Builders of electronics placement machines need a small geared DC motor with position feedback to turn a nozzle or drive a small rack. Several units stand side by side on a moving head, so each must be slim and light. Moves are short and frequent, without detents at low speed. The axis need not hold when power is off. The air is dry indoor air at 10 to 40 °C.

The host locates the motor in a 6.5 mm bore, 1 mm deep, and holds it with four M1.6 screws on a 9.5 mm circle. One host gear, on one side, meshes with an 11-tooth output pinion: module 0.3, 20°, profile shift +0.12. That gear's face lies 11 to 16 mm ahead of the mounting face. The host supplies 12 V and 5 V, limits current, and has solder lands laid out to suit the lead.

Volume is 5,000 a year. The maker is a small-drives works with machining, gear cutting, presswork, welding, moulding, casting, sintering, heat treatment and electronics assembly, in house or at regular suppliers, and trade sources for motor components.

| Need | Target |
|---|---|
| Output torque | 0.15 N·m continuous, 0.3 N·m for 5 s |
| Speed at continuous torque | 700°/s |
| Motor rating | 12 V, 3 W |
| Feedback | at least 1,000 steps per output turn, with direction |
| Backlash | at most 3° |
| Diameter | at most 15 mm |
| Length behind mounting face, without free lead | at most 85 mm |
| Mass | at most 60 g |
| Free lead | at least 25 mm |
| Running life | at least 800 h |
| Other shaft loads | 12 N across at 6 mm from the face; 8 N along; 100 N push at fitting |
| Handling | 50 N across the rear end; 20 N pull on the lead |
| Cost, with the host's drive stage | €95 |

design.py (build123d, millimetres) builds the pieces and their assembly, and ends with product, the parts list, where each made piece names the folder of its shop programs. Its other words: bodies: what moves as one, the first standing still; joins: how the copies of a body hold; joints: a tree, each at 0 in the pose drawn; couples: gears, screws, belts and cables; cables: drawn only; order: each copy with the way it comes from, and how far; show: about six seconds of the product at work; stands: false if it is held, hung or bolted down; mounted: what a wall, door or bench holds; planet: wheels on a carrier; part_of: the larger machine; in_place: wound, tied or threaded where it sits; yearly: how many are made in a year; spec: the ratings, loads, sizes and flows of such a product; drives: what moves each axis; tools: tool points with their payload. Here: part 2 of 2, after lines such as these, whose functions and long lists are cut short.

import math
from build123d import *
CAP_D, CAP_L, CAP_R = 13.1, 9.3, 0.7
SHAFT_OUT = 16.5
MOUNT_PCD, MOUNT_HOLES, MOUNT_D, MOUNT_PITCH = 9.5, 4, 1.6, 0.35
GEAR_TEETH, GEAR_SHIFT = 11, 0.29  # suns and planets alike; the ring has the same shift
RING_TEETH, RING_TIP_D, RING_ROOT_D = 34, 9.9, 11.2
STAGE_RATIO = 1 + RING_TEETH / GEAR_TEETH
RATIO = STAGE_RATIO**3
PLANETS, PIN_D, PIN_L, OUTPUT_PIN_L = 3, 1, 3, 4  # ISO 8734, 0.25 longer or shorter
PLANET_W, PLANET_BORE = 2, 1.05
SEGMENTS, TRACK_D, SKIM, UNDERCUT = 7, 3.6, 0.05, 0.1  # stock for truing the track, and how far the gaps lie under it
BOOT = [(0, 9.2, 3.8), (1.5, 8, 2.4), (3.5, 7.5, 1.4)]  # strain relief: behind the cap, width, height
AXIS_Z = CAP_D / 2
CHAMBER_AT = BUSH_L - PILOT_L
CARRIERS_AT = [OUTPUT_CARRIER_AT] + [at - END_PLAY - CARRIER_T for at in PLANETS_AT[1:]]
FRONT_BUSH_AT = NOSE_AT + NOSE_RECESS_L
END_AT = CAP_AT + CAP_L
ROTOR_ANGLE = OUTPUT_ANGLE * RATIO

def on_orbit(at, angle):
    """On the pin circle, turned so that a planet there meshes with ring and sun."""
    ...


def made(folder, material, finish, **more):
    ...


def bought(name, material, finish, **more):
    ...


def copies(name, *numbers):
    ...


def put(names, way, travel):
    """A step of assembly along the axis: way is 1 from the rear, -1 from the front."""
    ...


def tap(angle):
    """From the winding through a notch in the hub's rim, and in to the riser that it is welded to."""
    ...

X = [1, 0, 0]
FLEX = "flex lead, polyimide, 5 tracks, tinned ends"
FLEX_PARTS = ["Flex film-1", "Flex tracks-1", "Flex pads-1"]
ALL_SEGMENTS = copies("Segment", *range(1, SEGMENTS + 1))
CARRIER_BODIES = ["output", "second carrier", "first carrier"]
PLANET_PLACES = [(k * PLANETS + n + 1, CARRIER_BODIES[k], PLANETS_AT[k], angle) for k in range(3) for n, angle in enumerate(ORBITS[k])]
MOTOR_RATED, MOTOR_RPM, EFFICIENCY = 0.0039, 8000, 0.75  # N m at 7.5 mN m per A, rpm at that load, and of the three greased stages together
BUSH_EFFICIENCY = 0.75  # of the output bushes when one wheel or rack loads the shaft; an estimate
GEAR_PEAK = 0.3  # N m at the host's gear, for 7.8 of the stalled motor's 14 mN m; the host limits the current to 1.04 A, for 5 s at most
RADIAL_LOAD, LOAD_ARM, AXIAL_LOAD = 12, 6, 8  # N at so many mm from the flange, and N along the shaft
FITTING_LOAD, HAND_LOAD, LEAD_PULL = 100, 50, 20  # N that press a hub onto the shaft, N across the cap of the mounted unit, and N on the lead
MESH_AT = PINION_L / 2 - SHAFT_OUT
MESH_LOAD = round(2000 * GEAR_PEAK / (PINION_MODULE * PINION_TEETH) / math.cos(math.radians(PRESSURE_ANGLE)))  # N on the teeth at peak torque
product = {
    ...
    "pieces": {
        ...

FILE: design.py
        "Terminal": made("terminal", "brass C260", "silver"),
        "Brush": made("brush", "phosphor bronze", "bronze", flexible=True),
        "Carbon": bought("copper-graphite brush 1.2 x 2.2 x 1.4, tinned back", "copper-graphite", "dark grey plastic", grams=0.02),
        "Sensor yoke": made("sensor_yoke", "free-cutting steel 11SMnPb30", "zinc steel"),
        "Sensor magnet": bought("bonded ring magnet 6.6 x 3 x 1.4, 10 poles on its face", "bonded neodymium", "dark grey plastic", grams=0.2),
        "Sensor board": made("sensor_board", "FR4", "green"),
        "Fixed yoke": made("fixed_yoke", "steel DC01", "zinc steel"),
        "Flex film": bought(FLEX, "polyimide", "#e8a83c plastic", flexible=True, grams=0.05),
        "Flex tracks": bought(FLEX, "copper", "#96582a plastic", flexible=True, grams=0.05),  # their cover film is not drawn
        "Flex pads": bought(FLEX, "copper", "tin", flexible=True, grams=0.01),
        "Strain relief": bought("polyurethane potting resin, white, non-slump, free of silicone", "resin", "white plastic"),
        "Rear cap": made("rear_cap", "PA6", "black plastic"),
    },
    "bodies": {
        "frame": ["Front flange-1"],
        "output": ["Output shaft-1", "Output carrier-1", *copies("Shim", 1, 2), *copies("Output pin", 1, 2, 3)],
        "second carrier": ["Carrier-1", "Sun-1", *copies("Planet pin", 1, 2, 3)],
        "first carrier": ["Carrier-2", "Sun-2", *copies("Planet pin", 4, 5, 6)],
        "rotor": ["Motor shaft-1", "Motor pinion-1", "Collar-1", *copies("Rotor washer", 1, 2), "Commutator hub-1", *ALL_SEGMENTS,
                  "Winding-1", "Sensor yoke-1", "Sensor magnet-1"],
        **{f"planet {n}": [f"Planet-{n}"] for n, *_ in PLANET_PLACES},
    },
    "joins": [
        *[[bush, "Front flange-1", "press"] for bush in ("Output bush-1", "Rear bush-1")],
        ["Front flange-1", "Gear housing-1", "weld"],  # by laser, round the seam, before blackening
        ["Output shaft-1", "Output carrier-1", "press"],
        *[[f"Output pin-{n}", "Output carrier-1", "press"] for n in (1, 2, 3)],
        *[[f"Planet pin-{n + 1}", f"Carrier-{n // PLANETS + 1}", "press"] for n in range(2 * PLANETS)],
        *[[f"Sun-{n}", f"Carrier-{n}", "press"] for n in (1, 2)],
        *[[f"Motor bush-{n}", "Bearing core-1", "press"] for n in (1, 2)],
        *[["Front plate-1", insert, "overmould"] for insert in ("Bearing core-1", "Motor tube-1")],
        ["Magnet-1", "Bearing core-1", "glue"],
        ["Adapter ring-1", "Bearing core-1", "glue"],  # strong thread locker, 0.5 N m
        ["Adapter ring-1", "Gear housing-1", "glue"],  # weak thread locker, 0.5 N m, so that the gearhead unscrews first
        ["Motor tube-1", "Brush holder-1", "stake"],  # once the holder is turned to time the brushes to the poles
        ["Motor pinion-1", "Motor shaft-1", "glue"],
        ["Collar-1", "Motor shaft-1", "press"],  # as far as leaves the rotor its end play
        *[["Commutator hub-1", insert, "overmould"] for insert in ("Motor shaft-1", *ALL_SEGMENTS)],
        ["Winding-1", "Commutator hub-1", "glue"],  # centred on a mandrel while the epoxy cures
        *[["Brush holder-1", f"Terminal-{n}", "overmould"] for n in (1, 2)],
        *[[f"Brush-{n}", f"Terminal-{n}", "solder"] for n in (1, 2)],
        *[[f"Carbon-{n}", f"Brush-{n}", "solder"] for n in (1, 2)],
        *[[f"Terminal-{n}", "Sensor board-1", "solder"] for n in (1, 2)],
        ["Sensor yoke-1", "Motor shaft-1", "glue"],  # against a gauge that sets the gap to the latches
        ["Sensor magnet-1", "Sensor yoke-1", "glue"],
        ["Fixed yoke-1", "Sensor board-1", "glue"],
        ["Flex tracks-1", "Sensor board-1", "solder"],  # by hot bar while the flex lies flat; it is bent up afterwards
        ["Rear cap-1", "Brush holder-1", "glue"],
        *[["Strain relief-1", wetted, "glue"] for wetted in ("Flex film-1", "Sensor board-1", "Rear cap-1")],
    ],
    "joints": [
        {"name": "output", "type": "hinge", "on": "frame", "moves": "output", "at": [CHAMBER_AT, 0, AXIS_Z], "axis": X},
        # The inner carriers have no bearing: they float on their planets
        *[{"name": CARRIER_BODIES[k], "type": "hinge", "on": "frame", "moves": CARRIER_BODIES[k], "at": [CARRIERS_AT[k], 0, AXIS_Z], "axis": X} for k in (1, 2)],
        {"name": "rotor", "type": "hinge", "on": "frame", "moves": "rotor", "at": [FRONT_BUSH_AT, 0, AXIS_Z], "axis": X},
        *[{"name": f"planet {n}", "type": "hinge", "on": body, "moves": f"planet {n}", "at": list(on_orbit(at + PLANET_W / 2, angle).position), "axis": X}
          for n, body, at, angle in PLANET_PLACES],
    ],
    "couples": [
        {"follows": "second carrier", "drive": "output", "ratio": STAGE_RATIO, "between": ["Sun-1", "Planet-1"], "planet": True},
        {"follows": "first carrier", "drive": "second carrier", "ratio": STAGE_RATIO, "between": ["Sun-2", "Planet-4"], "planet": True},
        {"follows": "rotor", "drive": "first carrier", "ratio": STAGE_RATIO, "between": ["Motor pinion-1", "Planet-7"], "planet": True},
        *[{"follows": f"planet {n}", "drive": body, "ratio": -RING_TEETH / GEAR_TEETH, "between": [f"Planet-{n}", "Gear housing-1"], "planet": True}
          for n, body, *_ in PLANET_PLACES],
    ],
    "drives": [{"joint": "output", "by": ["Magnet-1", "Winding-1"], "rated": round(MOTOR_RATED * RATIO * EFFICIENCY * BUSH_EFFICIENCY, 2), "peak": GEAR_PEAK,
                "speed": round(MOTOR_RPM * 6 / RATIO), "brake": False}],
    "tools": [{"on": "Output shaft-1", "at": [MESH_AT, 0, AXIS_Z], "payload_kg": round(RADIAL_LOAD / 9.81, 1)}],
    # Rails, both from the host, which also holds the stop circuit and limits current and speed:
    # 12 V, 0.52 A rated, 1.04 A peak, H-bridge -> wide flex tracks -> board, with 10 nF across them -> terminals -> leaves -> carbons -> segments -> seven taps -> winding
    # 5 V, 35 mA -> middle track -> both Hall latches; each returns its channel, as 6 or 14 mA, on a narrow track beside it
    "cables": [tap(ROTOR_ANGLE + 360 * k / SEGMENTS) for k in range(SEGMENTS)],
    "order": [
        {"group": "stator", "steps": [
            {"put": ["Bearing core-1"]},
            put(["Front plate-1"], -1, 12),
            put(["Motor tube-1"], 1, 36),
            put(["Motor bush-1"], -1, 6),
            put(["Motor bush-2"], 1, 14),
            put(["Magnet-1"], 1, 38),
        ]},
        {"put": ["@stator"]},
        {"group": "rotor", "steps": [
            {"put": ["Motor shaft-1"]},
            put(["Commutator hub-1"], 1, 15),
            *[put([bar], 1, 8) for bar in ALL_SEGMENTS],
            put(["Winding-1"], -1, 46),
            put(["Rotor washer-2"], -1, 46),
        ]},
        put(["@rotor"], 1, 56),
        put(["Rotor washer-1"], -1, 8),
        put(["Collar-1"], -1, 8),
        {"group": "brush gear", "steps": [
            {"put": ["Brush holder-1"]},
            put(copies("Terminal", 1, 2), -1, 12),
            *[step for n, up in ((1, 1), (2, -1)) for step in (
                {"group": f"brush {n}", "steps": [{"put": [f"Brush-{n}"]}, {"put": [f"Carbon-{n}"], "from": [0, 0, -up], "travel": 1}]},
                put([f"@brush {n}"], -1, 5))],
        ]},
        put(["@brush gear"], 1, 12),
        put(["Adapter ring-1"], -1, 12),
        put(["Motor pinion-1"], -1, 6),
        put(["Sensor yoke-1"], 1, 8),
        put(["Sensor magnet-1"], 1, 8),
        {"group": "lead", "steps": [
            {"put": FLEX_PARTS},
            put(["Sensor board-1"], -1, 5),
            {"put": ["Fixed yoke-1"], "from": [0, 0, 1], "travel": 8},
        ]},
        put(["@lead"], 1, 6),
        put(["Rear cap-1"], 1, 45),
        {"put": ["Strain relief-1"], "in_place": "poured"},
        {"group": "gearhead", "steps": [
            {"put": ["Front flange-1"]},
            put(["Gear housing-1"], 1, 10),
            put(["Rear bush-1"], 1, 22),
            put(["Shim-1"], -1, 8),
            put(["Output bush-1"], -1, 5),
            put(["Output shaft-1"], -1, 14),
            put(["Shim-2"], 1, 20),
            {"group": "output carrier", "steps": [{"put": ["Output carrier-1"]}, put(copies("Output pin", 1, 2, 3), 1, 6)]},
            put(["@output carrier"], 1, 20),
            put(copies("Planet", 1, 2, 3), 1, 18),
            {"group": "second carrier", "steps": [{"put": ["Carrier-1"]}, put(["Sun-1"], -1, 5), put(copies("Planet pin", 1, 2, 3), 1, 5)]},
            put(["@second carrier"], 1, 18),
            put(copies("Planet", 4, 5, 6), 1, 14),
            {"group": "first carrier", "steps": [{"put": ["Carrier-2"]}, put(["Sun-2"], -1, 5), put(copies("Planet pin", 4, 5, 6), 1, 5)]},
            put(["@first carrier"], 1, 14),
            put(copies("Planet", 7, 8, 9), 1, 10),
            put(["Thrust washer-1"], 1, 8),
        ]},
        put(["@gearhead"], -1, 12),
    ],
    "show": [{"move": {"output": 360}, "seconds": 3, "steady": True}, {"move": {"output": 90}, "seconds": 1.5}, {"move": {"output": 180}, "seconds": 0.7}, {"move": {"output": 0}, "seconds": 1}],
    "stands": False,
    "mounted": ["Front flange-1"],
    "part_of": "placement head",
    "spec": {
        "grams": 53,
        "volts": 12,
        "watts": 3,
        "mates": [["Front flange-1", f"PCD {MOUNT_PCD}"], ["Front flange-1", f"M{MOUNT_D}"]],
        "loads": [
            {"on": "Output shaft-1", "newtons": RADIAL_LOAD, "way": [0, 0, -1], "at": [-LOAD_ARM, 0, AXIS_Z]},
            {"on": "Output shaft-1", "newtons": MESH_LOAD, "way": [0, 0, -1], "at": [MESH_AT, 0, AXIS_Z]},
            {"on": "Output shaft-1", "newtons": AXIAL_LOAD, "way": [-1, 0, 0], "at": [-SHAFT_OUT, 0, AXIS_Z]},
            {"on": "Output shaft-1", "newtons": FITTING_LOAD, "way": X, "at": [-SHAFT_OUT, 0, AXIS_Z]},
            {"on": "Rear cap-1", "newtons": HAND_LOAD, "way": [0, 0, -1], "at": [END_AT - CAP_L / 2, 0, CAP_D]},
            {"on": "Strain relief-1", "newtons": LEAD_PULL, "way": X, "at": [END_AT + BOOT[-1][0], 0, AXIS_Z]},
            {"joint": "output", "newton_metres": GEAR_PEAK},
        ],
    },
}
